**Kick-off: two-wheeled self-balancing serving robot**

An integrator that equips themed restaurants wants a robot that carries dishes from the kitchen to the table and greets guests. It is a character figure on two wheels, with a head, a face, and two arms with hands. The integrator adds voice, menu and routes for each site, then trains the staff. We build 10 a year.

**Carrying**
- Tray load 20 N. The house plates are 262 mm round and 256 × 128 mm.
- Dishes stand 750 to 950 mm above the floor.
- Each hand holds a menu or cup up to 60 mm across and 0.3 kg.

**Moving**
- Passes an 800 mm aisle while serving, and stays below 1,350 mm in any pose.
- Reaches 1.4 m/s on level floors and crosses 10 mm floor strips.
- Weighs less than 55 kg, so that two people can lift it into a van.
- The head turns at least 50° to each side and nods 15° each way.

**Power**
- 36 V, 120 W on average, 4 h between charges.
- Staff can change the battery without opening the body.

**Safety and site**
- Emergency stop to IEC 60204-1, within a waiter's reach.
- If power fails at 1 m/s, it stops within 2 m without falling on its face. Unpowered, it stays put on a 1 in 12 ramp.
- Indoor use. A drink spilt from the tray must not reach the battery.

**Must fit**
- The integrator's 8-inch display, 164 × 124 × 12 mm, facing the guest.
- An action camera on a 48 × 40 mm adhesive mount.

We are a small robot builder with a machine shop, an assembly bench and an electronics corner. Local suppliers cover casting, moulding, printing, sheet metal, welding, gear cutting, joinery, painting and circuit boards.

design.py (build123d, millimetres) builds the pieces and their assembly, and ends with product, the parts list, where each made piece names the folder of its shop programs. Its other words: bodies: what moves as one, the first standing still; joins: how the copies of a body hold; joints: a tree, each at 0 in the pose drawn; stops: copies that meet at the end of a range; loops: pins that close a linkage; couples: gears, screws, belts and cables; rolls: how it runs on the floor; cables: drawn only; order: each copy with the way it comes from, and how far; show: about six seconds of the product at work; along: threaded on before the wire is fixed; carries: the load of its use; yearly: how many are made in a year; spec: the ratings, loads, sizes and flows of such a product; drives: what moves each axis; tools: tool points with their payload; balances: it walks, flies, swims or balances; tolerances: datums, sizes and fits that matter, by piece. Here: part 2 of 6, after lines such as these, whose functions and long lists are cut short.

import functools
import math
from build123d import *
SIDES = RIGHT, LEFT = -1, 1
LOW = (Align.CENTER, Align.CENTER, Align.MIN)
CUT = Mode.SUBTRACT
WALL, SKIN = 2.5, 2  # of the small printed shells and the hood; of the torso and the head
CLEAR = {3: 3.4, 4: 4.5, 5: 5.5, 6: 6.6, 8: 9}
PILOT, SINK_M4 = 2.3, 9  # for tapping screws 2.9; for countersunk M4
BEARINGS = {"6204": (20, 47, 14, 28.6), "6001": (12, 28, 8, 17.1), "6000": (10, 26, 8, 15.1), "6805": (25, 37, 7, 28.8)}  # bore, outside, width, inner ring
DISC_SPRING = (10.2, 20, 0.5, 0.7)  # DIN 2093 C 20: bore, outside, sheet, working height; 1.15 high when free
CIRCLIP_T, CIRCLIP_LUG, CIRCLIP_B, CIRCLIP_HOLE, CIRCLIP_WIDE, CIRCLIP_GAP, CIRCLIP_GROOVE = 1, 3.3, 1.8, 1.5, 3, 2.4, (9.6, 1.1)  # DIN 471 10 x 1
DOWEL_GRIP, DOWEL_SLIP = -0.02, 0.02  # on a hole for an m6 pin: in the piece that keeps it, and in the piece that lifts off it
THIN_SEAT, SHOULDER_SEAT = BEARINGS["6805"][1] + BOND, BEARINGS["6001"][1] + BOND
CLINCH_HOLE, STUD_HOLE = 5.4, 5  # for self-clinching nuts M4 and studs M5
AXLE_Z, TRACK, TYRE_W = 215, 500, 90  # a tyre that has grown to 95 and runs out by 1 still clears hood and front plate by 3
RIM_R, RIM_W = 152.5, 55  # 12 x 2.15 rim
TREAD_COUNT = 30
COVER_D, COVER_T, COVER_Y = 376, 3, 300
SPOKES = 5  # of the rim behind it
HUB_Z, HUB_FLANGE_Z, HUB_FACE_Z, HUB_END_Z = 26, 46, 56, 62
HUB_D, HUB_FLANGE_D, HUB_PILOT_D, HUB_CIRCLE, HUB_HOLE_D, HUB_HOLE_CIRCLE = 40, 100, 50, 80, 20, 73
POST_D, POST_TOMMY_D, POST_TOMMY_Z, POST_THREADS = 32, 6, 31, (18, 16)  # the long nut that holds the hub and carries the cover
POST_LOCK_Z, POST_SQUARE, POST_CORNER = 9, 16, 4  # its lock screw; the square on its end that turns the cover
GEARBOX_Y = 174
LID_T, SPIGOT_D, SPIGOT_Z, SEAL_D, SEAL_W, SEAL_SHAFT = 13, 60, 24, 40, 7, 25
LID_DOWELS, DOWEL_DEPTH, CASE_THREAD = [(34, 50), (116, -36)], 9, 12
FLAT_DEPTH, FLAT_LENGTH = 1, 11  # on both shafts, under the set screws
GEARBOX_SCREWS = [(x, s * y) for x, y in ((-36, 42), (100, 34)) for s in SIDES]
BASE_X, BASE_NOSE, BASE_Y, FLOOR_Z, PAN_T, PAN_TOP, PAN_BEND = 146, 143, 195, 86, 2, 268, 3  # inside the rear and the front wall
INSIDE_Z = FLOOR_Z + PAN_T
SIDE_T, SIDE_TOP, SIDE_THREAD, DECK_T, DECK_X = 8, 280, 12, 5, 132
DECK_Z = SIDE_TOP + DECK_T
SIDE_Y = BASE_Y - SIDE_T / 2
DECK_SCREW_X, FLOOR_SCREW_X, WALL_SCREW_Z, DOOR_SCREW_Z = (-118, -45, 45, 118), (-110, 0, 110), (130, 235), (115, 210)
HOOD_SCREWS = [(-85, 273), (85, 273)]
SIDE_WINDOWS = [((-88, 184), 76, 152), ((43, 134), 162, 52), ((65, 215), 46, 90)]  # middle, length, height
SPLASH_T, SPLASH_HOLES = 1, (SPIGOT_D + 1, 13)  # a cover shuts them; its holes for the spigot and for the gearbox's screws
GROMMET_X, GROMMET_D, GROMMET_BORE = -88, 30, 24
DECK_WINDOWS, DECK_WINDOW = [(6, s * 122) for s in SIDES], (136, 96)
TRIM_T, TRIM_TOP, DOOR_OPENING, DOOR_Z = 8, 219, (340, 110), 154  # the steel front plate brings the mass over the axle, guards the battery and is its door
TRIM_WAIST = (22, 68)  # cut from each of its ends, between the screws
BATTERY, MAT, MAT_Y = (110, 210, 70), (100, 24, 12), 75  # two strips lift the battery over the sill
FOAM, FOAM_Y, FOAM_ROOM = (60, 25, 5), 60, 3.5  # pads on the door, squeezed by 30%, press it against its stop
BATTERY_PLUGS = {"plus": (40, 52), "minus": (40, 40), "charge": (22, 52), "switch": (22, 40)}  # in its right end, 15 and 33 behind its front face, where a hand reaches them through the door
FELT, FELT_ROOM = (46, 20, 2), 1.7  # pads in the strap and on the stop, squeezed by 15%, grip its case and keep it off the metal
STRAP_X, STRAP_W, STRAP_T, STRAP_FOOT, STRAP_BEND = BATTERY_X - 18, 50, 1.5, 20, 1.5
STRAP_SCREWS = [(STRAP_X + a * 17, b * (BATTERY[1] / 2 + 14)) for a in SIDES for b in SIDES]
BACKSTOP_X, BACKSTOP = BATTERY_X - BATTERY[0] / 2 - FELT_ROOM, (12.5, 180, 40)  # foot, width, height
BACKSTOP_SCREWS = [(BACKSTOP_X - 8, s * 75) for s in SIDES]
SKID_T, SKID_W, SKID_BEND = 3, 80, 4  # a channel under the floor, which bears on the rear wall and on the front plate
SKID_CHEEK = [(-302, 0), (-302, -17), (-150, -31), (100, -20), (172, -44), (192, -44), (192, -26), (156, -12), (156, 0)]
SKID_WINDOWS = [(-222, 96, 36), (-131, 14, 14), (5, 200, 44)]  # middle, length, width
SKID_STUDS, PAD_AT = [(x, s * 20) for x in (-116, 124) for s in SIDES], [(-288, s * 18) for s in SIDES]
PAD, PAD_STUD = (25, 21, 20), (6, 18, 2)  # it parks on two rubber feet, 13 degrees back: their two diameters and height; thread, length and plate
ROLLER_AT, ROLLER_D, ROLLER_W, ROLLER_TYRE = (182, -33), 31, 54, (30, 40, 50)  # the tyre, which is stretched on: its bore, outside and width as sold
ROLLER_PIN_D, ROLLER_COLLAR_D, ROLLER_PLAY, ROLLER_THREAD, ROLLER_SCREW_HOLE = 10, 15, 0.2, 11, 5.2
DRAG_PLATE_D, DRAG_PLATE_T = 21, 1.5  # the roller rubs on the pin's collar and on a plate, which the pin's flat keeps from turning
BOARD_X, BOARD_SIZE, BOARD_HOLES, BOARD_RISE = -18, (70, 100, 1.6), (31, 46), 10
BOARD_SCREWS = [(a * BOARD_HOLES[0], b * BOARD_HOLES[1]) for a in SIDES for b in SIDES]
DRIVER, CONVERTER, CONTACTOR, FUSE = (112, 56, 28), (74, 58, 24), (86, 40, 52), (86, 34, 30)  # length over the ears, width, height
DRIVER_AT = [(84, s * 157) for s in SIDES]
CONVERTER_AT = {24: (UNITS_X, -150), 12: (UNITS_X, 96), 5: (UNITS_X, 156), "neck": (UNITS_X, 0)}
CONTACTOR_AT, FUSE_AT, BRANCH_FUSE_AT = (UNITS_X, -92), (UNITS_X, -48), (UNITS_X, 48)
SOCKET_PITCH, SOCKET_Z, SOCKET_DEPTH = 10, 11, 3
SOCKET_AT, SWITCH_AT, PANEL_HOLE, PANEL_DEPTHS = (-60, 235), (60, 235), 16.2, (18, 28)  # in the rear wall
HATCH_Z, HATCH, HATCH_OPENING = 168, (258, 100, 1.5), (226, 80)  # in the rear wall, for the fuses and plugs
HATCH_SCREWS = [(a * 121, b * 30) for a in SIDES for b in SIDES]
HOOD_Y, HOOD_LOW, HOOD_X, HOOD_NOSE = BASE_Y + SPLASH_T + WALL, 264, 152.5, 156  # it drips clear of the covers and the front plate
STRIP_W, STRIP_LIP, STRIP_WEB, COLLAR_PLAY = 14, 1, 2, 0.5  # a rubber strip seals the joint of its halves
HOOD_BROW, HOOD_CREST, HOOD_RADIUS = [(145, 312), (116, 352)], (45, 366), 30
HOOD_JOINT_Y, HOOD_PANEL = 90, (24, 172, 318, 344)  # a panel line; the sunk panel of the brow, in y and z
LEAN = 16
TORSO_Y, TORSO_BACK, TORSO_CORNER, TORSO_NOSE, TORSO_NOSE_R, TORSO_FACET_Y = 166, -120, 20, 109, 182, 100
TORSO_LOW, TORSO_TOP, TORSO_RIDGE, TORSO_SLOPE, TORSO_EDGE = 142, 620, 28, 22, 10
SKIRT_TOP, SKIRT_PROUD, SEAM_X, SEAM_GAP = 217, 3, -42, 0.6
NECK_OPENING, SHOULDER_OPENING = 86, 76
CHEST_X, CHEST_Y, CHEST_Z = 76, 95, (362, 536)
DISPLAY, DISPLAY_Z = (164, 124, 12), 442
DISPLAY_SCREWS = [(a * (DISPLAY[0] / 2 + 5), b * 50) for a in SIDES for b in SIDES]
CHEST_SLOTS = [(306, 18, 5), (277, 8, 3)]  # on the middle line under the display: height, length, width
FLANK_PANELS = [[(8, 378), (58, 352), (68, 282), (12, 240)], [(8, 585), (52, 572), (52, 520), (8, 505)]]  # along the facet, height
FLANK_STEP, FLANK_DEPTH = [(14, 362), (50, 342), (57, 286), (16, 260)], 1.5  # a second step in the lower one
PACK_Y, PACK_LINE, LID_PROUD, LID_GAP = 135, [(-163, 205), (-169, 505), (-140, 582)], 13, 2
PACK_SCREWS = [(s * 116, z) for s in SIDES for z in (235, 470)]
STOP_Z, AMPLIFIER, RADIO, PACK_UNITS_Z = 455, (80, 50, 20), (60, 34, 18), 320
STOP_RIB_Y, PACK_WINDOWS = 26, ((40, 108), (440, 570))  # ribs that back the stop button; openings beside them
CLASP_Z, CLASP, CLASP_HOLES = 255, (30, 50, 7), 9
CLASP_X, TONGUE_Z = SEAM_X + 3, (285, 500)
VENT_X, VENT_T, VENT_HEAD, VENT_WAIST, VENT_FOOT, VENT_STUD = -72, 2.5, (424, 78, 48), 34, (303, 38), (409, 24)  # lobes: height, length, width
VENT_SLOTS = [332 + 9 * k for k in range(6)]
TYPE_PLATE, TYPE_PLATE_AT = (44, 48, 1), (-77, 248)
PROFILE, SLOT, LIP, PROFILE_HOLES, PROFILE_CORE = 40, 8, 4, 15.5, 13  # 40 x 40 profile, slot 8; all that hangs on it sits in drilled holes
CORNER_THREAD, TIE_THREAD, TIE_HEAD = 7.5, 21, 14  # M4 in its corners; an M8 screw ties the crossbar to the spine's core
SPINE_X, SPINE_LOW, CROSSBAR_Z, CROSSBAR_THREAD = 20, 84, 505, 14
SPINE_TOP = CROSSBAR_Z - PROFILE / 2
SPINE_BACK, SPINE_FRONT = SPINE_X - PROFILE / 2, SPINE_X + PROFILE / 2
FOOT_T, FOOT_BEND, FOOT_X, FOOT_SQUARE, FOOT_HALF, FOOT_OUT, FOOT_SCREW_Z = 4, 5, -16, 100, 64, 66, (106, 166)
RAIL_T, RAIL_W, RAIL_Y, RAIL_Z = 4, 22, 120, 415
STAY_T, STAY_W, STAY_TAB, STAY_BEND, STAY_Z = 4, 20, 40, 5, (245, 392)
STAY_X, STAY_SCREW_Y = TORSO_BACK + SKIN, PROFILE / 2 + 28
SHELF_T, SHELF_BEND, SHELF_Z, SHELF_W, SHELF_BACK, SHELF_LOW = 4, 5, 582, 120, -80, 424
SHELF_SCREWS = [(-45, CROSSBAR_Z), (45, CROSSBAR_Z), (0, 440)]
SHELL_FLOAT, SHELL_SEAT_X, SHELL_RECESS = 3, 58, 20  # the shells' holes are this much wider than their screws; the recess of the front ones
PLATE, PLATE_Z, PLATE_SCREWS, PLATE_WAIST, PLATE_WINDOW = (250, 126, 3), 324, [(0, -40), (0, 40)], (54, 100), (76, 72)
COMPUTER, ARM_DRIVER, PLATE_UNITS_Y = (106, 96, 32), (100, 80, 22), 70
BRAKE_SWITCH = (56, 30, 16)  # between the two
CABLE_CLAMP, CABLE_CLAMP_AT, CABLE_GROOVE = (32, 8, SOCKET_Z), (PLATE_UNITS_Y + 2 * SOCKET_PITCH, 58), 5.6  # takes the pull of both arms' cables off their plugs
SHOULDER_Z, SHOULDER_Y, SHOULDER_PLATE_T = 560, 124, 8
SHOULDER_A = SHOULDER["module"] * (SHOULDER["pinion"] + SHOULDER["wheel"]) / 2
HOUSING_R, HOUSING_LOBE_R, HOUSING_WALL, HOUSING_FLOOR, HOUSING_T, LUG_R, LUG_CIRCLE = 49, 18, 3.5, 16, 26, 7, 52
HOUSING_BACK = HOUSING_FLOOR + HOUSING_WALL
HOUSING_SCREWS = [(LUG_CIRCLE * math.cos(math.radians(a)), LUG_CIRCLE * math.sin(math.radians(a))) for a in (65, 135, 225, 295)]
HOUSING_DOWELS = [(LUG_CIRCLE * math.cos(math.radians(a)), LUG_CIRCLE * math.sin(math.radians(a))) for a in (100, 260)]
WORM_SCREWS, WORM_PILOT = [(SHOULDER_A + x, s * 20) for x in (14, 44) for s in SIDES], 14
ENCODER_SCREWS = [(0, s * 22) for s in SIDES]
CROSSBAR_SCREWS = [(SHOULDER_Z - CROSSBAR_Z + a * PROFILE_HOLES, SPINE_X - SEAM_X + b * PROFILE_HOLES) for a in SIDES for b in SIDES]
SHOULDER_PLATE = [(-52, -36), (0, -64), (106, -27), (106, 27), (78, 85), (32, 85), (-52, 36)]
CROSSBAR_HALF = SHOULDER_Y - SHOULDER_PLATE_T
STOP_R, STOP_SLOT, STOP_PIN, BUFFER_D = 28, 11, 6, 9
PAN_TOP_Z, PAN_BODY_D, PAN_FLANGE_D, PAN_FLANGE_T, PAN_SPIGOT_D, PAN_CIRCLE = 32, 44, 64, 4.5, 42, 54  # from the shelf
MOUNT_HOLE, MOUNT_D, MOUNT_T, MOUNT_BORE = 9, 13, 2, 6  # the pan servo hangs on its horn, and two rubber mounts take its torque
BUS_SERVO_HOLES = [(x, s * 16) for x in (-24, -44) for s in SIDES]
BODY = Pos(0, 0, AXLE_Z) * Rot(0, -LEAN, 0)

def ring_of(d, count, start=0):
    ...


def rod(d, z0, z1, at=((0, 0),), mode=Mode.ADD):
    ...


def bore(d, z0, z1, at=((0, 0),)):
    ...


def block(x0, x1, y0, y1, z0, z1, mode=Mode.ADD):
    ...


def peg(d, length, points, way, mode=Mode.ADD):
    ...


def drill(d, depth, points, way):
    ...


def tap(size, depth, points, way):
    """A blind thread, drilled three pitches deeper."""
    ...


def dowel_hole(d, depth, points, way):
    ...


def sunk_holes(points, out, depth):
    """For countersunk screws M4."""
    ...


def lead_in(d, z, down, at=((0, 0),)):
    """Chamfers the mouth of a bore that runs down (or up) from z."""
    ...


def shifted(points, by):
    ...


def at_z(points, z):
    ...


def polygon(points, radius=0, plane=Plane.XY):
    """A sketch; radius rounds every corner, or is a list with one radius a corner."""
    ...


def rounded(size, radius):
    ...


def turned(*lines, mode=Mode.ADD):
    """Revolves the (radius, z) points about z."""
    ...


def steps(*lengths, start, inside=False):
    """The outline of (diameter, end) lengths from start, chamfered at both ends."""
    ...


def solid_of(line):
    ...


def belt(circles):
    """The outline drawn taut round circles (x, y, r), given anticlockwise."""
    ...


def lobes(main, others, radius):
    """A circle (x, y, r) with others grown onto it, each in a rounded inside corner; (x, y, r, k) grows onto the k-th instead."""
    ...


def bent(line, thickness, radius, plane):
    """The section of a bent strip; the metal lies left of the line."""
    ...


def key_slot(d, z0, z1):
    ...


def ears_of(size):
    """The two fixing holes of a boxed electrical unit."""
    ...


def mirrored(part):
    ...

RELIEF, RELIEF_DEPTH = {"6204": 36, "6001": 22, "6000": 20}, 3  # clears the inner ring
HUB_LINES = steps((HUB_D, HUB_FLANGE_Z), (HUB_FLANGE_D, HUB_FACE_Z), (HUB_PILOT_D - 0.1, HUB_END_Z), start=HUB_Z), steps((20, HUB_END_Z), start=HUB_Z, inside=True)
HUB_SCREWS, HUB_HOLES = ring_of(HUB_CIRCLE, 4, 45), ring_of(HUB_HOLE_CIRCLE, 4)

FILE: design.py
POST_LENGTH = COVER_Y - GEARBOX_Y - HUB_END_Z
POST_END = POST_LENGTH + COVER_T
POST_LINE = steps((POST_D, POST_END), start=0)


def make_wheel_hub():
    with BuildPart() as hub:
        turned(HUB_LINES[0], HUB_LINES[1][::-1])
        key_slot(20, HUB_Z, HUB_END_Z)
        bore(8, HUB_FLANGE_Z, HUB_FACE_Z, HUB_SCREWS)
        bore(HUB_HOLE_D, HUB_FLANGE_Z, HUB_FACE_Z, HUB_HOLES)
    return hub.part


def post_square(play=0):
    return rounded([POST_SQUARE + 2 * play] * 2, POST_CORNER + play)


def make_cover_post():
    """The centre screw clamps its ring on the square, so that no plastic lies in its grip."""
    with BuildPart() as post:
        turned(solid_of(POST_LINE))
        bore(POST_D + 1, POST_LENGTH, POST_END)
        extrude(post_square().moved(Pos(0, 0, POST_LENGTH)), COVER_T)
        tap(12, POST_THREADS[0], [(0, 0, 0)], (0, 0, 1))
        tap(8, POST_THREADS[1], [(0, 0, POST_END)], (0, 0, -1))
        drill(5, POST_D / 2, [(0, POST_D / 2, POST_LOCK_Z)], (0, -1, 0))
        drill(POST_TOMMY_D, POST_D, [(-POST_D / 2, 0, POST_TOMMY_Z)], (1, 0, 0))  # for a tommy bar
    return post.part


def make_rim():
    web, half = GEARBOX_Y + HUB_FACE_Z - TRACK / 2, RIM_W / 2
    with BuildPart() as rim:
        turned([(RIM_R + 13, -half - 4), (RIM_R + 13, -half), (RIM_R, -half), (RIM_R, -14), (RIM_R - 9, -9), (RIM_R - 9, 9), (RIM_R, 14), (RIM_R, half), (RIM_R + 13, half),
                (RIM_R + 13, half + 4), (RIM_R - 3, half + 4), (RIM_R - 3, 16), (RIM_R - 12, 11), (RIM_R - 12, 3), (56, web + 6), (HUB_PILOT_D / 2, web + 6), (HUB_PILOT_D / 2, web),
                (56, web), (RIM_R - 12, -3), (RIM_R - 12, -11), (RIM_R - 3, -16), (RIM_R - 3, -half - 4)])
        bore(CLEAR[8], web, web + 6, HUB_SCREWS)
        bore(76, -half, half, ring_of(196, SPOKES))
    return rim.part


def make_tyre():
    half, wide, shoulder = RIM_W / 2, TYRE_W / 2, 196
    with BuildPart() as tyre:
        with BuildSketch(Plane.XZ):
            with BuildLine():
                ThreePointArc((shoulder, -wide + 3), (AXLE_Z, 0), (shoulder, wide - 3))
                ThreePointArc((shoulder - 4, -wide + 9), (AXLE_Z - 8, 0), (shoulder - 4, wide - 9))
                for s in SIDES:
                    ThreePointArc((shoulder, s * (wide - 3)), (184, s * wide), (RIM_R + 14, s * half))
                    Polyline((RIM_R + 14, s * half), (RIM_R, s * half), (RIM_R, s * (half - 7)), (RIM_R + 15, s * (half - 6)))
                    ThreePointArc((RIM_R + 15, s * (half - 6)), (183, s * (wide - 6)), (shoulder - 4, s * (wide - 9)))
            make_face()
            with Locations((AXLE_Z, -6), (AXLE_Z, 6)):
                Rectangle(7, 3.5, mode=CUT)
        revolve(axis=Axis.Z)
        grooves = [Rot(0, 0, 360 * (k + (s > 0) / 2) / TREAD_COUNT) * Pos(207.5, 0, s * 27) * Rot(0, -s * 32, 0) * Rot(s * 28, 0, 0) for k in range(TREAD_COUNT) for s in SIDES]
        with Locations(*grooves):
            Box(9, 5, 38, mode=CUT)
    return tyre.part


def make_wheel_cover():
    with BuildPart() as cover:
        rod(COVER_D, 0, COVER_T)
        extrude(post_square(0.1), COVER_T, mode=CUT)
    return cover.part


# ---------------------------------------------------------------- Chassis
BASE_UNITS = [*[(at, DRIVER) for at in DRIVER_AT], *[(at, CONVERTER) for at in CONVERTER_AT.values()], (CONTACTOR_AT, CONTACTOR), (FUSE_AT, FUSE), (BRANCH_FUSE_AT, FUSE)]
UNIT_SCREWS, HOLDER_SCREWS = [p for at, size in BASE_UNITS for p in shifted(ears_of(size), at)], STRAP_SCREWS + BACKSTOP_SCREWS
PAN_HOLES = {3: shifted(BOARD_SCREWS, (BOARD_X, 0)) + UNIT_SCREWS + HOLDER_SCREWS, 4: [(x, s * SIDE_Y) for x in FLOOR_SCREW_X for s in SIDES]}
WALL_SCREWS, DOOR_SCREWS = [[(s * SIDE_Y, z) for s in SIDES for z in heights] for heights in (WALL_SCREW_Z, DOOR_SCREW_Z)]
HATCH_NUTS = [(-BASE_X, y, HATCH_Z + z) for y, z in HATCH_SCREWS]
PAN_LINE = [(-BASE_X - PAN_T, PAN_TOP), (-BASE_X - PAN_T, FLOOR_Z), (BASE_NOSE + PAN_T, FLOOR_Z), (BASE_NOSE + PAN_T, PAN_TOP)]


def make_pan():
    with BuildPart() as pan:
        extrude(bent(PAN_LINE, PAN_T, PAN_BEND, Plane.XZ), BASE_Y, both=True)
        for size, points in PAN_HOLES.items():
            bore(CLEAR[size], FLOOR_Z, INSIDE_Z, points)
        drill(CLEAR[4], PAN_T, [(-BASE_X, *at) for at in WALL_SCREWS], (-1, 0, 0))
        drill(CLEAR[4], PAN_T, [(BASE_NOSE, *at) for at in DOOR_SCREWS], (1, 0, 0))
        drill(PANEL_HOLE, PAN_T, [(-BASE_X, *at) for at in (SOCKET_AT, SWITCH_AT)], (-1, 0, 0))
        bore(STUD_HOLE, FLOOR_Z, INSIDE_Z, SKID_STUDS)
        drill(CLINCH_HOLE, PAN_T, HATCH_NUTS, (-1, 0, 0))
        for x, z, opening, corner in ((-BASE_X - PAN_T, HATCH_Z, HATCH_OPENING, 10), (BASE_NOSE, DOOR_Z, DOOR_OPENING, 10)):
            with BuildSketch(Plane.YZ.offset(x)):
                with Locations((0, z)):
                    RectangleRounded(*opening, corner)
            extrude(amount=PAN_T, mode=CUT)
    return pan.part


def make_hatch():
    with BuildPart() as hatch:
        extrude(rounded(HATCH[:2], 8), HATCH[2])
        bore(CLEAR[4], 0, HATCH[2], HATCH_SCREWS)
    return hatch.part


SIDE_CORNERS = [(-BASE_X, INSIDE_Z), (BASE_NOSE, INSIDE_Z), (BASE_NOSE, PAN_TOP), (DECK_X + 4, SIDE_TOP), (-DECK_X - 4, SIDE_TOP), (-BASE_X, PAN_TOP)]


def side_plate_outline():
    with BuildSketch() as sketch:
        add(polygon(SIDE_CORNERS, 5))
        with Locations((0, AXLE_Z)):
            Circle(SPIGOT_D / 2 + 0.15, mode=CUT)
            with Locations(*GEARBOX_SCREWS):
                Circle(CLEAR[6] / 2, mode=CUT)
        for at, length, height in SIDE_WINDOWS:
            with Locations(at):
                RectangleRounded(length, height, 10, mode=CUT)
    return sketch.sketch


SIDE_THREADS = [([(x, SIDE_TOP, 0) for x in DECK_SCREW_X], (0, -1, 0)), ([(x, INSIDE_Z, 0) for x in FLOOR_SCREW_X], (0, 1, 0)),
                ([(-BASE_X, z, 0) for z in WALL_SCREW_Z], (1, 0, 0)), ([(BASE_NOSE, z, 0) for z in DOOR_SCREW_Z], (-1, 0, 0))]


def make_side_plate():
    with BuildPart() as plate:
        extrude(side_plate_outline(), SIDE_T / 2, both=True)
        for points, way in SIDE_THREADS:
            tap(4, SIDE_THREAD, points, way)
        bore(4, -SIDE_T, SIDE_T, HOOD_SCREWS)
    return plate.part


def make_splash_cover():
    """It laps the floor's edge, and the hood laps it."""
    with BuildPart() as cover:
        extrude(polygon([(x, FLOOR_Z if z == INSIDE_Z else z) for x, z in SIDE_CORNERS], 5), SPLASH_T / 2, both=True)
        bore(SPLASH_HOLES[0], -SPLASH_T, SPLASH_T, [(0, AXLE_Z)])
        bore(SPLASH_HOLES[1], -SPLASH_T, SPLASH_T, shifted(GEARBOX_SCREWS, (0, AXLE_Z)))
        bore(CLEAR[4], -SPLASH_T, SPLASH_T, HOOD_SCREWS)
    return cover.part


DECK_SCREWS = [(x, s * SIDE_Y) for x in DECK_SCREW_X for s in SIDES]
FOOT_SCREWS = [(FOOT_X + a * FOOT_SQUARE / 2, b * FOOT_SQUARE / 2) for b in SIDES for a in SIDES]


def make_deck():
    with BuildPart() as deck:
        with BuildSketch():
            RectangleRounded(2 * DECK_X, 2 * BASE_Y, 4)
            with Locations(*DECK_WINDOWS):
                RectangleRounded(*DECK_WINDOW, 20, mode=CUT)
        extrude(amount=DECK_T)
        bore(CLEAR[4], 0, DECK_T, DECK_SCREWS)
        bore(CLEAR[8], 0, DECK_T, FOOT_SCREWS)
        bore(GROMMET_D, 0, DECK_T, [(GROMMET_X, 0)])
    return deck.part


TRIM_Y = BASE_Y + 3


def make_trim_weight():
    """x across the robot, y up."""
    with BuildPart() as weight:
        extrude(polygon([(-TRIM_Y, FLOOR_Z), (TRIM_Y, FLOOR_Z), (TRIM_Y, TRIM_TOP), (-TRIM_Y, TRIM_TOP)], 8), TRIM_T, dir=(0, 0, 1))
        with BuildSketch():
            with Locations(*[(s * TRIM_Y, sum(DOOR_SCREW_Z) / 2) for s in SIDES]):
                RectangleRounded(2 * TRIM_WAIST[0], TRIM_WAIST[1], 8)
        extrude(amount=TRIM_T, mode=CUT)
        bore(CLEAR[4], 0, TRIM_T, DOOR_SCREWS)
    return weight.part


STRAP_Z = MAT[2] + BATTERY[2] + FELT_ROOM
STRAP_Y = BATTERY[1] / 2 + FELT_ROOM
STRAP_LINE = [(-BATTERY[1] / 2 - STRAP_FOOT, 0), (-STRAP_Y, 0), (-STRAP_Y, STRAP_Z), (STRAP_Y, STRAP_Z), (STRAP_Y, 0), (BATTERY[1] / 2 + STRAP_FOOT, 0)]
BACKSTOP_LINE = [(-BACKSTOP[0], 0), (0, 0), (0, BACKSTOP[2])]


def make_battery_strap():
    """The battery slides through it."""
    with BuildPart() as strap:
        extrude(bent(STRAP_LINE, STRAP_T, STRAP_BEND, Plane.YZ), STRAP_W / 2, both=True)
        bore(CLEAR[3], 0, STRAP_T, shifted(STRAP_SCREWS, (-STRAP_X, 0)))
    return strap.part


def make_battery_stop():
    with BuildPart() as stop:
        extrude(bent(BACKSTOP_LINE, STRAP_T, STRAP_BEND, Plane.XZ), BACKSTOP[1] / 2, both=True)
        bore(CLEAR[3], 0, STRAP_T, shifted(BACKSTOP_SCREWS, (-BACKSTOP_X, 0)))
    return stop.part


def make_battery_mat():
    with BuildPart() as mat:
        Box(*MAT, align=LOW)
    return mat.part


def make_battery_felt():
    with BuildPart() as felt:
        Box(*FELT, align=LOW)
    return felt.part


def make_foam_pad():
    with BuildPart() as pad:
        Box(*FOAM, align=LOW)
    return pad.part


SKID_DEPTH, SKID_ROOM = -min(z for _, z in SKID_CHEEK), SKID_W / 2 - SKID_T
SKID_LINE = [(SKID_W / 2, -SKID_DEPTH), (SKID_W / 2, 0), (-SKID_W / 2, 0), (-SKID_W / 2, -SKID_DEPTH)]


def make_skid():
    with BuildPart() as skid:
        extrude(bent(SKID_LINE, SKID_T, SKID_BEND, Plane.YZ), -SKID_CHEEK[0][0], both=True)
        extrude(polygon(SKID_CHEEK, [0, 5, 0, 0, 10, 10, 8, 0, 0], Plane.XZ), SKID_W, both=True, mode=Mode.INTERSECT)
        for x, length, width in SKID_WINDOWS:
            extrude(rounded((length, width), 6).moved(Pos(x, 0, 0)), -SKID_T, mode=CUT)
        bore(CLEAR[5], -SKID_T, 0, SKID_STUDS)
        bore(CLEAR[6], -SKID_T, 0, PAD_AT)
        drill(ROLLER_SCREW_HOLE, SKID_W, [(ROLLER_AT[0], -SKID_W / 2, ROLLER_AT[1])], (0, 1, 0))
    return skid.part


ROLLER_HALF, ROLLER_BORE = ROLLER_W / 2, ROLLER_PIN_D + ROLLER_PLAY
ROLLER_LINE, ROLLER_PIN_LINE = steps((ROLLER_D, ROLLER_HALF), start=-ROLLER_HALF), steps((ROLLER_PIN_D, ROLLER_HALF), (ROLLER_COLLAR_D, SKID_ROOM), start=-SKID_ROOM)
ROLLER_FLAT = -SKID_ROOM, FLAT_LENGTH - SKID_ROOM
DRAG_SPRING_Z = -ROLLER_HALF - DRAG_PLATE_T - DISC_SPRING[3]  # where the two springs meet
DRAG_PLATE_Z = [-ROLLER_HALF - DRAG_PLATE_T, DRAG_SPRING_Z - DISC_SPRING[3] - DRAG_PLATE_T]
ROLLER_GROOVE = DRAG_PLATE_Z[1] - CIRCLIP_T, DRAG_PLATE_Z[1] - CIRCLIP_T + CIRCLIP_GROOVE[1]


def make_roller():
    with BuildPart() as roller:
        turned(solid_of(ROLLER_LINE))
        bore(ROLLER_BORE, -ROLLER_HALF, ROLLER_HALF)
    return roller.part


def make_roller_pin():
    with BuildPart() as pin:
        turned(solid_of(ROLLER_PIN_LINE))
        turned([(d / 2, z) for d, ends in ((CIRCLIP_GROOVE[0], ROLLER_GROOVE), (ROLLER_COLLAR_D, ROLLER_GROOVE[::-1])) for z in ends], mode=CUT)
        block(ROLLER_PIN_D / 2 - FLAT_DEPTH, ROLLER_PIN_D, -ROLLER_PIN_D, ROLLER_PIN_D, *ROLLER_FLAT, CUT)
        for s in SIDES:
            tap(5, ROLLER_THREAD, [(0, 0, s * SKID_ROOM)], (0, 0, -s))
    return pin.part


def make_drag_plate():
    with BuildPart() as plate:
        with BuildSketch(mode=Mode.PRIVATE) as hole:
            Circle(ROLLER_BORE / 2)
            with Locations((ROLLER_BORE / 2 - FLAT_DEPTH, 0)):
                Rectangle(ROLLER_BORE, ROLLER_BORE, align=(Align.MIN, Align.CENTER), mode=CUT)
        rod(DRAG_PLATE_D, 0, DRAG_PLATE_T)
        extrude(hole.sketch, DRAG_PLATE_T, mode=CUT)
    return plate.part


def make_parking_foot():
    top, sole, height = PAD
    with BuildPart() as foot:
        revolve(polygon([(0, 0), (0, -height), (sole / 2, -height), (top / 2, 0)], [0, 0, 1.5, 0], Plane.XZ), Axis.Z)
        bore(top - 2, -PAD_STUD[2], 0)
    return foot.part


def make_parking_foot_stud():
    d, length, plate = PAD_STUD
    with BuildPart() as stud:
        rod(d, 0, length)
        rod(PAD[0] - 2, -plate, 0)
    return stud.part


def make_balance_board():
    with BuildPart() as board:
        Box(*BOARD_SIZE, align=LOW)
        bore(3.2, 0, BOARD_SIZE[2], BOARD_SCREWS)
    return board.part


def make_battery():
    with BuildPart() as battery:
        Box(*BATTERY, align=LOW)
        fillet(battery.edges(), 4)
        drill(9, SOCKET_DEPTH, [(x, -BATTERY[1] / 2, z) for x, z in BATTERY_PLUGS.values()], (0, 1, 0))  # sunk sockets
    return battery.part


def boxed_unit(size, fins=0, top=False):
    """A bought electrical unit on a base with two ears; its keyed sockets are in the top, or in both ends."""
    length, width, height = size
    with BuildPart() as unit:
        with BuildSketch():
            RectangleRounded(length, width, 4)
        extrude(amount=2)
        block(-length / 2 + 10, length / 2 - 10, -width / 2, width / 2, 2, height)
        bore(CLEAR[3], 0, 2, ears_of(size))
        if top:
            block(-length / 2 + 12, length / 2 - 12, -5, 5, height - SOCKET_DEPTH, height, CUT)
        else:
            for s in SIDES:
                block(s * (length / 2 - 10), s * (length / 2 - 10 - SOCKET_DEPTH), 3 - width / 2, width / 2 - 3, SOCKET_Z - 4.5, SOCKET_Z + 4.5, CUT)
        for k in range(fins):
            y = (k - (fins - 1) / 2) * width / (fins + 1)
            block(-length / 2, length / 2, y - 2, y + 2, height - 3, height, CUT)
    return unit.part


def panel_socket(length):
    """The body of a socket or switch for a 16 mm panel hole."""
    with BuildPart() as socket:
        rod(19, 0, 3)
        rod(16, -length, 0)
        bore(13, 1.5, 3)
    return socket.part


def make_panel_nut():
    with BuildPart() as nut:
        with BuildSketch():
            RegularPolygon(19 / 2, 6, major_radius=False)
            Circle(8, mode=CUT)
        extrude(amount=3)
    return nut.part


def make_grommet():
    with BuildPart() as grommet:
        r, hole = GROMMET_BORE / 2, GROMMET_D / 2
        turned([(r, -3), (hole - 0.5, -3), (hole + 0.7, 0), (hole, 0), (hole, DECK_T), (hole + 3, DECK_T), (hole + 3, DECK_T + 2), (r, DECK_T + 2)])
    return grommet.part


# ---------------------------------------------------------------- Hood
def torso_plan(inset=0):
    """The torso seen along its spine: a flat back, flat flanks, and facets that run into a round chest."""
    turn = math.asin(TORSO_FACET_Y / TORSO_NOSE_R)
    radius, middle, half = TORSO_NOSE_R - inset, TORSO_NOSE - TORSO_NOSE_R, TORSO_Y - inset
    x, y = middle + radius * math.cos(turn), radius * math.sin(turn)
    corner = x - (half - y) * math.tan(turn)
    with BuildSketch() as sketch:
        with BuildLine():
            Polyline((x, y), (corner, half), (TORSO_BACK + inset, half), (TORSO_BACK + inset, -half), (corner, -half), (x, -y))
            ThreePointArc((x, -y), (middle + radius, 0), (x, y))
        make_face()
        fillet([v for v in sketch.vertices() if abs(v.Y) > half - 1], TORSO_CORNER - inset)
    return sketch.sketch


def hood_side(inset=0):
    lean = math.radians(LEAN)
    under_torso = lambda x: AXLE_Z + (TORSO_LOW - 1) / math.cos(lean) + x * math.tan(lean)
    line = [(HOOD_NOSE, HOOD_LOW - 20), (HOOD_NOSE, 275), *HOOD_BROW, HOOD_CREST, (12, under_torso(12)), (-HOOD_X, under_torso(-HOOD_X)), (-HOOD_X, HOOD_LOW - 20)]
    with BuildSketch(Plane.XZ) as sketch:
        add(polygon(line, [0, 60, HOOD_RADIUS, HOOD_RADIUS, 60, 0, 16, 0]))
        if inset:
            offset(amount=-inset, kind=Kind.INTERSECTION)
    return sketch.sketch


def hood_body(inset=0):
    with BuildPart() as hood:
        extrude(hood_side(inset), HOOD_Y - inset, both=True)
        fillet([e for e in hood.edges() if abs(e.center().Y) > HOOD_Y - inset - 1 and e.center().Z > HOOD_LOW - 10], 6 - 1.7 * inset)
    return hood.part


def make_right_hood():
    outer, room, under = hood_body(), hood_body(WALL), hood_body(1.2)
    with BuildPart() as lines:
        block(55, 200, -HOOD_JOINT_Y - 1, -HOOD_JOINT_Y + 1, HOOD_PANEL[3] + 3, 400)
        block(100, 200, -HOOD_PANEL[0], -HOOD_PANEL[1], *HOOD_PANEL[2:])
        add(under, mode=CUT)
    with BuildPart() as hood:
        add(outer)
        extrude(torso_plan(SKIN + COLLAR_PLAY).moved(BODY * Pos(0, 0, TORSO_LOW + 8)), 32, dir=(BODY * Pos(0, 0, -1)).position - BODY.position)  # collar inside the torso's skirt
        add(room, mode=CUT)
        extrude(torso_plan(SKIN + COLLAR_PLAY + WALL).moved(BODY * Pos(0, 0, TORSO_LOW + 9)), 40, dir=(BODY * Pos(0, 0, -1)).position - BODY.position, mode=CUT)
        add(lines.part, mode=CUT)
        block(-200, 200, -SEAM_GAP / 2, 300, 0, 500, CUT)
        block(0, 200, -STRIP_WEB / 2, 0, 0, 500, CUT)
        block(-200, 200, -300, 300, 0, HOOD_LOW, CUT)
        drill(CLEAR[4], 2 * WALL, [(x, -HOOD_Y, z) for x, z in HOOD_SCREWS], (0, 1, 0))
    return hood.part


def make_left_hood():
    return mirrored(make_right_hood())


def under_hood(inset, width):
    """A slice through the middle of the hood and its collar, inset from their outside."""
    with BuildPart() as piece:
        extrude(hood_side(inset), width / 2, both=True)
        with Locations(BODY * Pos(TORSO_NOSE - SKIN - COLLAR_PLAY - inset, 0, TORSO_LOW)):
            Box(30, width, 60, align=(Align.MAX, Align.CENTER, Align.CENTER))
    return piece.part


def make_hood_strip():
    """An H section, as it lies on the hood from the front edge to the torso's skirt."""
    layers = [under_hood(inset, width) for inset, width in ((-STRIP_LIP, STRIP_W), (0, STRIP_W), (WALL, STRIP_W), (0, STRIP_WEB), (WALL + STRIP_LIP, STRIP_W))]
    with BuildPart() as strip:
        for layer, mode in zip(layers, (Mode.ADD, CUT, Mode.ADD, Mode.ADD, CUT)):
            add(layer, mode=mode)
        with Locations(BODY * Pos(TORSO_NOSE - 15, 0, TORSO_LOW - 1)):
            Box(200, STRIP_W, 200, align=(Align.MIN, Align.CENTER, Align.MAX), mode=Mode.INTERSECT)
        block(0, 300, -STRIP_W, STRIP_W, 0, HOOD_LOW, CUT)
    return strip.part


# ---------------------------------------------------------------- Spine and brackets
def profile_outline():
    half, slot = PROFILE / 2, SLOT / 2
    side = [(half, -half), (half, -slot), (half - LIP, -slot), (half - LIP, -11.5), (13, -11.5), (6.5, -5), (6.5, 5), (13, 11.5), (half - LIP, 11.5), (half - LIP, slot), (half, slot)]
    return [(x * c - y * s, x * s + y * c) for c, s in ((1, 0), (0, 1), (-1, 0), (0, -1)) for x, y in side]


PROFILE_CORNERS = [(a * PROFILE_HOLES, b * PROFILE_HOLES) for a in SIDES for b in SIDES]


CORE_FACE = PROFILE_CORE / 2
SPINE_BOLTS = [(0, -CORE_FACE, z - SPINE_LOW) for z in FOOT_SCREW_Z]
SPINE_CORE_THREADS = [(-CORE_FACE, 0, z - SPINE_LOW) for z in (*[PLATE_Z + z for _, z in PLATE_SCREWS], SHELF_SCREWS[2][1])]
SPINE_CORNER_THREADS = [*[([(a * PROFILE_HOLES, s * PROFILE / 2, z - SPINE_LOW) for z in STAY_Z for a in SIDES], (0, -s, 0)) for s in SIDES],
                        ([(PROFILE / 2, s * PROFILE_HOLES, RAIL_Z - SPINE_LOW) for s in SIDES], (-1, 0, 0))]
CROSSBAR_CORE_THREADS = [(-CORE_FACE, 0, y) for y, _ in SHELF_SCREWS[:2]]


def make_spine():
    with BuildPart() as spine:
        extrude(polygon(profile_outline()), SPINE_TOP - SPINE_LOW)
        drill(CLEAR[6], PROFILE_CORE, SPINE_BOLTS, (0, 1, 0))
        drill(6, PROFILE_CORE, SPINE_CORE_THREADS, (1, 0, 0))
        for points, way in SPINE_CORNER_THREADS:
            tap(4, CORNER_THREAD, points, way)
        tap(8, TIE_THREAD, [(0, 0, SPINE_TOP - SPINE_LOW)], (0, 0, -1))
    return spine.part


def make_crossbar():
    """y runs up the spine."""
    with BuildPart() as bar:
        extrude(polygon(profile_outline()), CROSSBAR_HALF, both=True)
        for s in SIDES:
            tap(5, CROSSBAR_THREAD, at_z(PROFILE_CORNERS, s * CROSSBAR_HALF), (0, 0, -s))
        drill(6, PROFILE_CORE, CROSSBAR_CORE_THREADS, (1, 0, 0))
        drill(CLEAR[8], PROFILE, [(0, PROFILE / 2, 0)], (0, -1, 0))
        drill(TIE_HEAD, PROFILE / 2, [(0, CORE_FACE, 0)], (0, 1, 0))
    return bar.part


FOOT_HOLES = [((p := (BODY * Pos(SPINE_X, 0, z)).position).X, p.Z - DECK_Z) for z in FOOT_SCREW_Z]
FOOT_TOP = FOOT_HOLES[1][1] + 14
FOOT_WEB = [(FOOT_X - FOOT_HALF, 0), (FOOT_X + FOOT_HALF, 0), (FOOT_X + FOOT_HALF, 20), (FOOT_HOLES[1][0] + 18, FOOT_TOP), (FOOT_HOLES[1][0] - 18, FOOT_TOP), (FOOT_X - FOOT_HALF, 20)]
FOOT_LINE = [(PROFILE / 2, FOOT_TOP), (PROFILE / 2, 0), (FOOT_OUT, 0)]


def make_left_foot():
    with BuildPart() as foot:
        extrude(bent(FOOT_LINE, FOOT_T, FOOT_BEND, Plane.YZ), 2 * FOOT_HALF, both=True)
        extrude(polygon(FOOT_WEB, plane=Plane.XZ), 2 * FOOT_OUT, both=True, mode=Mode.INTERSECT)
        drill(CLEAR[6], FOOT_OUT, [(x, 0, z) for x, z in FOOT_HOLES], (0, 1, 0))
        bore(CLEAR[8], 0, FOOT_T, FOOT_SCREWS[2:])
    return foot.part


def make_right_foot():
    return mirrored(make_left_foot())


RAIL_SINKS, RAIL_THREADS = [[(s * y, 0, RAIL_T) for s in SIDES] for y in (PROFILE_HOLES, RAIL_Y)]


def make_shell_rail():
    with BuildPart() as rail:
        with BuildSketch():
            RectangleRounded(2 * RAIL_Y + RAIL_W, RAIL_W, 5)
        extrude(amount=RAIL_T)
        sunk_holes(RAIL_SINKS, (0, 0, 1), RAIL_T)
        drill(5, RAIL_T, RAIL_THREADS, (0, 0, -1))
    return rail.part


STAY_LINE = [(STAY_X - SPINE_X, STAY_TAB), (STAY_X - SPINE_X, 0), (PROFILE_HOLES + 8, 0)]
STAY_SINKS = [(s * PROFILE_HOLES, STAY_T, 0) for s in SIDES]


def make_shell_stay():
    with BuildPart() as stay:
        extrude(bent(STAY_LINE, STAY_T, STAY_BEND, Plane.XY), STAY_W / 2, both=True)
        sunk_holes(STAY_SINKS, (0, 1, 0), STAY_T)
        drill(4, STAY_T, [(STAY_X - SPINE_X, STAY_SCREW_Y - PROFILE / 2, 0)], (1, 0, 0))
    return stay.part


SHELF_WEB = [(-PROFILE / 2, SHELF_LOW), (PROFILE / 2, SHELF_LOW), (SHELF_W / 2, SPINE_TOP), (SHELF_W / 2, SHELF_Z), (-SHELF_W / 2, SHELF_Z), (-SHELF_W / 2, SPINE_TOP)]
SHELF_LINE = [(SPINE_BACK, SHELF_LOW), (SPINE_BACK, SHELF_Z), (SHELF_BACK, SHELF_Z)]
PAN_SCREWS = ring_of(PAN_CIRCLE, 4)
PAN_SERVO_SCREWS = [(-y, x) for x, y in BUS_SERVO_HOLES[2:]]

def make_neck_shelf():
    """Carries the neck, and keeps the crossbar square to the spine."""
    with BuildPart() as shelf:
        extrude(bent(SHELF_LINE, SHELF_T, SHELF_BEND, Plane.XZ), SHELF_W / 2, both=True)
        extrude(polygon(SHELF_WEB, plane=Plane.YZ), -SHELF_BACK, both=True, mode=Mode.INTERSECT)
        drill(CLEAR[6], SHELF_T, [(SPINE_BACK, y, z) for y, z in SHELF_SCREWS], (-1, 0, 0))
        bore(PAN_SPIGOT_D + 0.2, SHELF_Z - SHELF_T, SHELF_Z, [(SEAM_X, 0)])
        bore(3, SHELF_Z - SHELF_T, SHELF_Z, shifted(PAN_SCREWS, (SEAM_X, 0)))
        bore(MOUNT_HOLE, SHELF_Z - SHELF_T, SHELF_Z, shifted(PAN_SERVO_SCREWS, (SEAM_X, 0)))
    return shelf.part


PLATE_THREADS = [(s * PLATE_UNITS_Y, x) for s, size in zip(SIDES, (COMPUTER, ARM_DRIVER)) for x, _ in ears_of(size)] + [(0, x) for x, _ in ears_of(BRAKE_SWITCH)]


def make_electronics_plate():
    with BuildPart() as plate:
        with BuildSketch():
            RectangleRounded(*PLATE[:2], 8)
            with Locations(*[(0, s * (PLATE_WAIST[1] + PLATE[1]) / 2) for s in SIDES]):
                RectangleRounded(PLATE_WAIST[0], PLATE[1], 3, mode=CUT)
            with Locations(*[(s * PLATE_UNITS_Y, 0) for s in SIDES]):
                RectangleRounded(*PLATE_WINDOW, 10, mode=CUT)
        extrude(amount=PLATE[2])
        bore(CLEAR[6], 0, PLATE[2], PLATE_SCREWS)
        bore(3, 0, PLATE[2], [*PLATE_THREADS, CABLE_CLAMP_AT])
    return plate.part


def make_cable_clamp():
    """One of two halves."""
    _, width, height = CABLE_CLAMP
    with BuildPart() as clamp:
        Box(*CABLE_CLAMP, align=LOW)
        drill(CABLE_GROOVE, width, [(s * SOCKET_PITCH, -width / 2, height) for s in SIDES], (0, 1, 0))
        bore(CLEAR[3], 0, height)
    return clamp.part


# ---------------------------------------------------------------- Torso shells
@functools.cache
def torso_body(inset=0):
    slope = math.tan(math.radians(TORSO_SLOPE))
    top, ridge = TORSO_TOP - inset, TORSO_RIDGE - inset * math.tan(math.radians(TORSO_SLOPE / 2))
    side = polygon([(-200, TORSO_LOW - inset), (200, TORSO_LOW - inset), (200, top - (200 - ridge) * slope), (ridge, top), (-200, top)], [0, 0, 0, 60 - inset, 0], Plane.XZ)
    with BuildPart() as torso:
        extrude(torso_plan(inset), TORSO_TOP + 20, dir=(0, 0, 1))
        extrude(side, 200, both=True, mode=Mode.INTERSECT)
        plan = torso_plan(inset).wire()
        fillet([e for e in torso.edges() if min(v.Z for v in e.vertices()) > TORSO_TOP - 60 and plan.distance_to((e.center().X, e.center().Y, 0)) < 0.5], TORSO_EDGE - inset)
    return torso.part


def facet(s):
    """The plane of a facet of the chest: x runs from the flank to the middle, y up."""
    turn = math.asin(TORSO_FACET_Y / TORSO_NOSE_R)
    x = TORSO_NOSE - TORSO_NOSE_R * (1 - math.cos(turn)) - (TORSO_Y - TORSO_FACET_Y) * math.tan(turn)
    return Plane((x, s * TORSO_Y, 0), (math.sin(turn), -s * math.cos(turn), 0), (-s * math.cos(turn), -math.sin(turn), 0))


@functools.cache
def torso_skin():
    """Both shells in one, before the seam parts them."""
    outer, room = torso_body(), torso_body(SKIN)
    with BuildPart() as skin:
        add(outer)
        extrude(torso_plan(-SKIRT_PROUD).moved(Pos(0, 0, TORSO_LOW)), SKIRT_TOP - TORSO_LOW, dir=(0, 0, 1))
        chamfer([e for e in skin.edges() if abs(e.center().Z - SKIRT_TOP) < 0.01 and not outer.is_inside(e.position_at(0.5), 0.1)], SKIRT_PROUD - 0.5)
        add(room, mode=CUT)
        extrude(torso_plan(0).moved(Pos(0, 0, TORSO_LOW + 12)), SKIRT_TOP - TORSO_LOW - 20, dir=(0, 0, 1), mode=CUT)
        bore(NECK_OPENING, TORSO_TOP - 10, TORSO_TOP + 1, [(SEAM_X, 0)])
        drill(SHOULDER_OPENING, 4 * TORSO_Y, [(SEAM_X, -2 * TORSO_Y, SHOULDER_Z)], (0, 1, 0))
    return skin.part


def clasp_bosses(x):
    for s in SIDES:
        block(x - 5, x + 5, s * (TORSO_Y - 1), s * (TORSO_Y - 10), CLASP_Z - 6, CLASP_Z + 6)
        drill(PILOT, 9, [(x, s * TORSO_Y, CLASP_Z)], (0, -s, 0))


SHELL_SCREWS = [(s * RAIL_Y, RAIL_Z) for s in SIDES]
DISPLAY_X = CHEST_X - SKIN


def flank_backing(s, panel):
    with BuildSketch(facet(s)) as sketch:
        add(polygon(panel, 4))
        offset(amount=SKIN)
    return sketch.sketch


def make_front_shell():
    skin, outer = torso_skin(), torso_body()
    with BuildPart() as backing:  # behind the recesses
        block(DISPLAY_X, 130, -CHEST_Y - SKIN, CHEST_Y + SKIN, CHEST_Z[0] - SKIN, CHEST_Z[1] + SKIN)
        for y, z in SHELL_SCREWS:
            peg(SHELL_RECESS + 2 * SKIN, 40, [(SPINE_FRONT + RAIL_T, y, z)], (1, 0, 0))
        for s in SIDES:
            for count, panel in zip((2, 1), FLANK_PANELS):
                extrude(flank_backing(s, panel), count * FLANK_DEPTH + 1.5, both=True)
        extrude(torso_plan(1), TORSO_TOP, dir=(0, 0, 1), mode=Mode.INTERSECT)
    with BuildPart() as shell:
        add(skin)
        block(-200, SEAM_X + SEAM_GAP / 2, -200, 200, 0, 700, CUT)
        add(backing.part)
        block(CHEST_X, 140, -CHEST_Y, CHEST_Y, *CHEST_Z, CUT)
        block(DISPLAY_X, CHEST_X, -DISPLAY[0] / 2 + 4, DISPLAY[0] / 2 - 4, DISPLAY_Z - DISPLAY[1] / 2 + 4, DISPLAY_Z + DISPLAY[1] / 2 - 4, CUT)
        points = [(DISPLAY_X - 8, y, DISPLAY_Z + z) for y, z in DISPLAY_SCREWS]
        peg(8, 8, points, (1, 0, 0))
        drill(PILOT, 9, points, (1, 0, 0))
        drill(5 + SHELL_FLOAT, 40, [(SPINE_FRONT, y, z) for y, z in SHELL_SCREWS], (1, 0, 0))
        drill(SHELL_RECESS, 40, [(SHELL_SEAT_X, y, z) for y, z in SHELL_SCREWS], (1, 0, 0))
        for s in SIDES:
            for panel in FLANK_PANELS:
                extrude(polygon(panel, 4, facet(s)), FLANK_DEPTH, both=True, mode=CUT)
            extrude(polygon(FLANK_STEP, 3, facet(s)), 2 * FLANK_DEPTH, both=True, mode=CUT)
            block(SEAM_X - 7, SEAM_X + 8, s * (TORSO_Y - SKIN - 0.4), s * (TORSO_Y - SKIN - 2.6), *TONGUE_Z)  # tongue that lines up the rear shell
            block(SEAM_X + 1, SEAM_X + 8, s * (TORSO_Y - 1), s * (TORSO_Y - SKIN - 1), *TONGUE_Z)
        for z, length, width in CHEST_SLOTS:
            with BuildSketch(Plane.YZ.offset(TORSO_NOSE)):
                with Locations((0, z)):
                    SlotOverall(length, width, rotation=90)
            extrude(amount=2 * SKIN, both=True, mode=CUT)
        clasp_bosses(CLASP_X + CLASP_HOLES)
    return shell.part


def pack_body(proud, half, radius, grow=0):
    """The pack on the back, out to proud behind its rim."""
    (x0, z0), (x1, z1), (x2, z2) = PACK_LINE
    line = [(TORSO_BACK + 1, z0 - grow), (x0 - proud, z0 - grow), (x1 - proud, z1 + proud / 4), (x2 - proud, z2 + grow), (TORSO_BACK + 1, z2 + grow)]
    with BuildPart() as pack:
        extrude(polygon(line, [0, 0, 120 + proud, 0, 0], Plane.XZ), half, both=True)
        with BuildSketch(Plane.YZ):
            with Locations((0, (z0 + z2) / 2)):
                RectangleRounded(2 * half, z2 - z0 + 2 * grow, radius)
        extrude(amount=-250, mode=Mode.INTERSECT)
    return pack.part


PACK_SEAT_X, STOP_X = -160, -177
STOP_RIB = [(TORSO_BACK + 1, 385), (-135, 385), (STOP_X + 2.3, STOP_Z - 15), (STOP_X + 2.3, STOP_Z + 15), (-135, 520), (-135, 580), (TORSO_BACK + 1, 580)]
STAY_SCREWS = [(s * STAY_SCREW_Y, z) for z in STAY_Z for s in SIDES]
PACK_UNITS = [(-82, AMPLIFIER), (78, RADIO)]
PACK_BOSSES = [(TORSO_BACK - 6, y + x, PACK_UNITS_Z) for y, size in PACK_UNITS for x, _ in ears_of(size)]


def make_rear_shell():
    skin, pack, room = torso_skin(), pack_body(0, PACK_Y, 20), pack_body(20, PACK_Y - SKIN, 20 - SKIN, -SKIN)
    with BuildPart() as rim:
        add(pack)
        add(room, mode=CUT)
    with BuildPart() as shell:
        add(skin)
        block(SEAM_X - SEAM_GAP / 2, 200, -200, 200, 0, 700, CUT)
        add(rim.part)
        posts = [(PACK_SEAT_X, y, z) for y, z in PACK_SCREWS]
        peg(11, TORSO_BACK + 1 - PACK_SEAT_X, posts, (1, 0, 0))
        drill(PILOT, 12, posts, (1, 0, 0))
        peg(8, 7, PACK_BOSSES, (1, 0, 0))
        drill(PILOT, 10, PACK_BOSSES, (1, 0, 0))
        drill(4 + SHELL_FLOAT, 10, [(TORSO_BACK - 5, y, z) for y, z in STAY_SCREWS], (1, 0, 0))
        for d, z in ((40, STOP_Z), (60, PACK_UNITS_Z)):  # for the leads of the stop button and the pack
            drill(d, 10, [(TORSO_BACK - 5, 0, z)], (1, 0, 0))
        (y0, y1), (z0, z1) = PACK_WINDOWS
        for s in SIDES:
            extrude(polygon(STOP_RIB, plane=Plane.XZ.offset(s * (STOP_RIB_Y + WALL / 2))), WALL / 2, both=True)
            extrude(polygon([(s * y0, z0), (s * y1, z0), (s * y1, z1), (s * y0, z1)], 15, Plane.YZ.offset(TORSO_BACK)), 5, both=True, mode=CUT)
        clasp_bosses(CLASP_X - CLASP_HOLES)
        block(VENT_X - 13, VENT_X + 13, -200, 200, VENT_SLOTS[0] - 5, VENT_SLOTS[-1] + 5, CUT)
    return shell.part


def make_back_lid():
    outer, room, front = pack_body(LID_PROUD, PACK_Y + 2, 22, 2), pack_body(LID_PROUD - SKIN, PACK_Y + 2 - SKIN, 22 - SKIN, 2 - SKIN), pack_body(LID_GAP, PACK_Y + 10, 10, 10)
    with BuildPart() as lid:
        add(outer)
        fillet(lid.faces().filter_by(lambda f: f.normal_at().X < -0.5).edges().filter_by(lambda e: abs(e.center().Y) > PACK_Y - 20 or not PACK_LINE[0][1] + 5 < e.center().Z < PACK_LINE[2][1] - 5), 4)
        add(room, mode=CUT)
        add(front, mode=CUT)
        for y, z in PACK_SCREWS:
            back = PACK_LINE[0][0] + (PACK_LINE[1][0] - PACK_LINE[0][0]) * (z - PACK_LINE[0][1]) / (PACK_LINE[1][1] - PACK_LINE[0][1]) - LID_PROUD
            peg(12, PACK_SEAT_X - back - 1.5, [(PACK_SEAT_X, y, z)], (-1, 0, 0))
            drill(3.2, 30, [(PACK_SEAT_X, y, z)], (-1, 0, 0))
            drill(7.5, 30, [(PACK_SEAT_X - 3, y, z)], (-1, 0, 0))
        peg(64, 5.5, [(STOP_X + 2, 0, STOP_Z)], (-1, 0, 0))  # flat seat of the stop button
        drill(58, 10, [(STOP_X - 1, 0, STOP_Z)], (-1, 0, 0))
        drill(22.3, 20, [(STOP_X + 10, 0, STOP_Z)], (-1, 0, 0))
        for k in range(-3, 4):  # vents
            block(-200, -150, k * 14 - 2, k * 14 + 2, 250, 310, CUT)
    return lid.part


def make_clasp():
    with BuildPart() as clasp:
        with BuildSketch():
            SlotOverall(CLASP[1], CLASP[0], rotation=90)
        extrude(amount=CLASP[2])
        fillet(clasp.edges().group_by(Axis.Z)[-1], 3)
        holes = [(s * CLASP_HOLES, 0) for s in SIDES]
        bore(3.2, 0, CLASP[2], holes)
        bore(6.5, 2.5, CLASP[2], holes)
    return clasp.part


def make_side_vent():
    """y runs up the torso."""
    (head_z, length, width), (foot_z, foot_d), (stud_z, stud_d) = VENT_HEAD, VENT_FOOT, VENT_STUD
    with BuildPart() as vent:
        with BuildSketch():
            with Locations((0, head_z)):
                SlotOverall(length, width, rotation=90)
            with Locations((0, (head_z + foot_z) / 2)):
                Rectangle(VENT_WAIST, head_z - foot_z)
            with Locations((0, foot_z)):
                Circle(foot_d / 2)
            with Locations(*[(0, z) for z in VENT_SLOTS]):
                SlotOverall(VENT_WAIST - 7, 4, mode=CUT)
        extrude(amount=VENT_T)
        rod(stud_d, VENT_T, VENT_T + 2.5, [(0, stud_z)])
        block(-stud_d, stud_d, stud_z - 1.5, stud_z + 1.5, VENT_T, VENT_T + 2.5, CUT)
    return vent.part


def make_type_plate():
    with BuildPart() as plate:
        with BuildSketch():
            RectangleRounded(*TYPE_PLATE[:2], 2)
        extrude(amount=TYPE_PLATE[2])
    return plate.part


def make_display():
    with BuildPart() as display:
        block(-DISPLAY[0] / 2, DISPLAY[0] / 2, -DISPLAY[1] / 2, DISPLAY[1] / 2, -DISPLAY[2], 0)
        for x, y in DISPLAY_SCREWS:
            block(x - 6, x + 6, y - 6, y + 6, -10, -8)
        bore(3.2, -DISPLAY[2], 0, DISPLAY_SCREWS)
    return display.part


def make_stop_button():
    with BuildPart() as button:
        rod(29.5, 0, 11)
        rod(22, -13, 20)
        rod(40, 20, 39)
        fillet(button.edges().group_by(Axis.Z)[-1], 9.5)
    return button.part


def make_stop_nut():
    with BuildPart() as nut:
        rod(29, -9, -3)
        bore(22, -9, -3)
    return nut.part


def make_stop_contacts():
    with BuildPart() as contacts:
        block(-14.75, 14.75, -14.75, 14.75, -19, -13)
        block(-10, 10, -19, 19, -47, -19)
    return contacts.part


# ---------------------------------------------------------------- Shoulder
def shoulder_plate_outline():
    return polygon(SHOULDER_PLATE, 8)


def make_shoulder_plate():
    half = SHOULDER_PLATE_T / 2
    with BuildPart() as plate:
        extrude(shoulder_plate_outline(), half, both=True)
        bore(BEARINGS["6001"][1], -half, half)
        lead_in(BEARINGS["6001"][1], half, True)
        bore(WORM_PILOT, -half, half, [(SHOULDER_A, 0)])
        bore(CLEAR[4], -half, half, WORM_SCREWS)
        bore(CLEAR[5], -half, half, CROSSBAR_SCREWS)
        bore(4, -half, half, HOUSING_SCREWS)
        bore(4 + DOWEL_GRIP, -half, half, HOUSING_DOWELS)
        bore(3, -half, half, ENCODER_SCREWS)
    return plate.part


def housing_outline():
    return lobes((0, 0, HOUSING_R), [(SHOULDER_A, 0, HOUSING_LOBE_R), *[(x, y, LUG_R) for x, y in HOUSING_SCREWS + HOUSING_DOWELS]], 5.5)


def housing_room():
    return lobes((0, 0, HOUSING_R - HOUSING_WALL), [(SHOULDER_A, 0, HOUSING_LOBE_R - HOUSING_WALL)], 4)


def housing_boss():
    """Stands on the back, round the bearing and the stop pin."""
    return belt([(0, 0, 19), (-STOP_R, 0, 8)])


def make_shoulder_housing():
    """Its bearing is bonded in, and locates the shaft both ways."""
    d, width = SHOULDER_SEAT, BEARINGS["6001"][2]
    with BuildPart() as housing:
        extrude(housing_outline(), HOUSING_BACK, dir=(0, 0, 1))
        extrude(housing_boss(), HOUSING_T, dir=(0, 0, 1))
        extrude(housing_room(), HOUSING_FLOOR, dir=(0, 0, 1), mode=CUT)
        bore(d, HOUSING_FLOOR, HOUSING_FLOOR + width)
        lead_in(d, HOUSING_FLOOR, False)
        bore(RELIEF["6001"], 0, HOUSING_T)
        bore(CLEAR[4], 0, HOUSING_T, HOUSING_SCREWS)
        dowel_hole(4 + DOWEL_SLIP, DOWEL_DEPTH, at_z(HOUSING_DOWELS, 0), (0, 0, 1))
        bore(STOP_PIN + DOWEL_GRIP, 0, HOUSING_T, [(-STOP_R, 0)])
    return housing.part
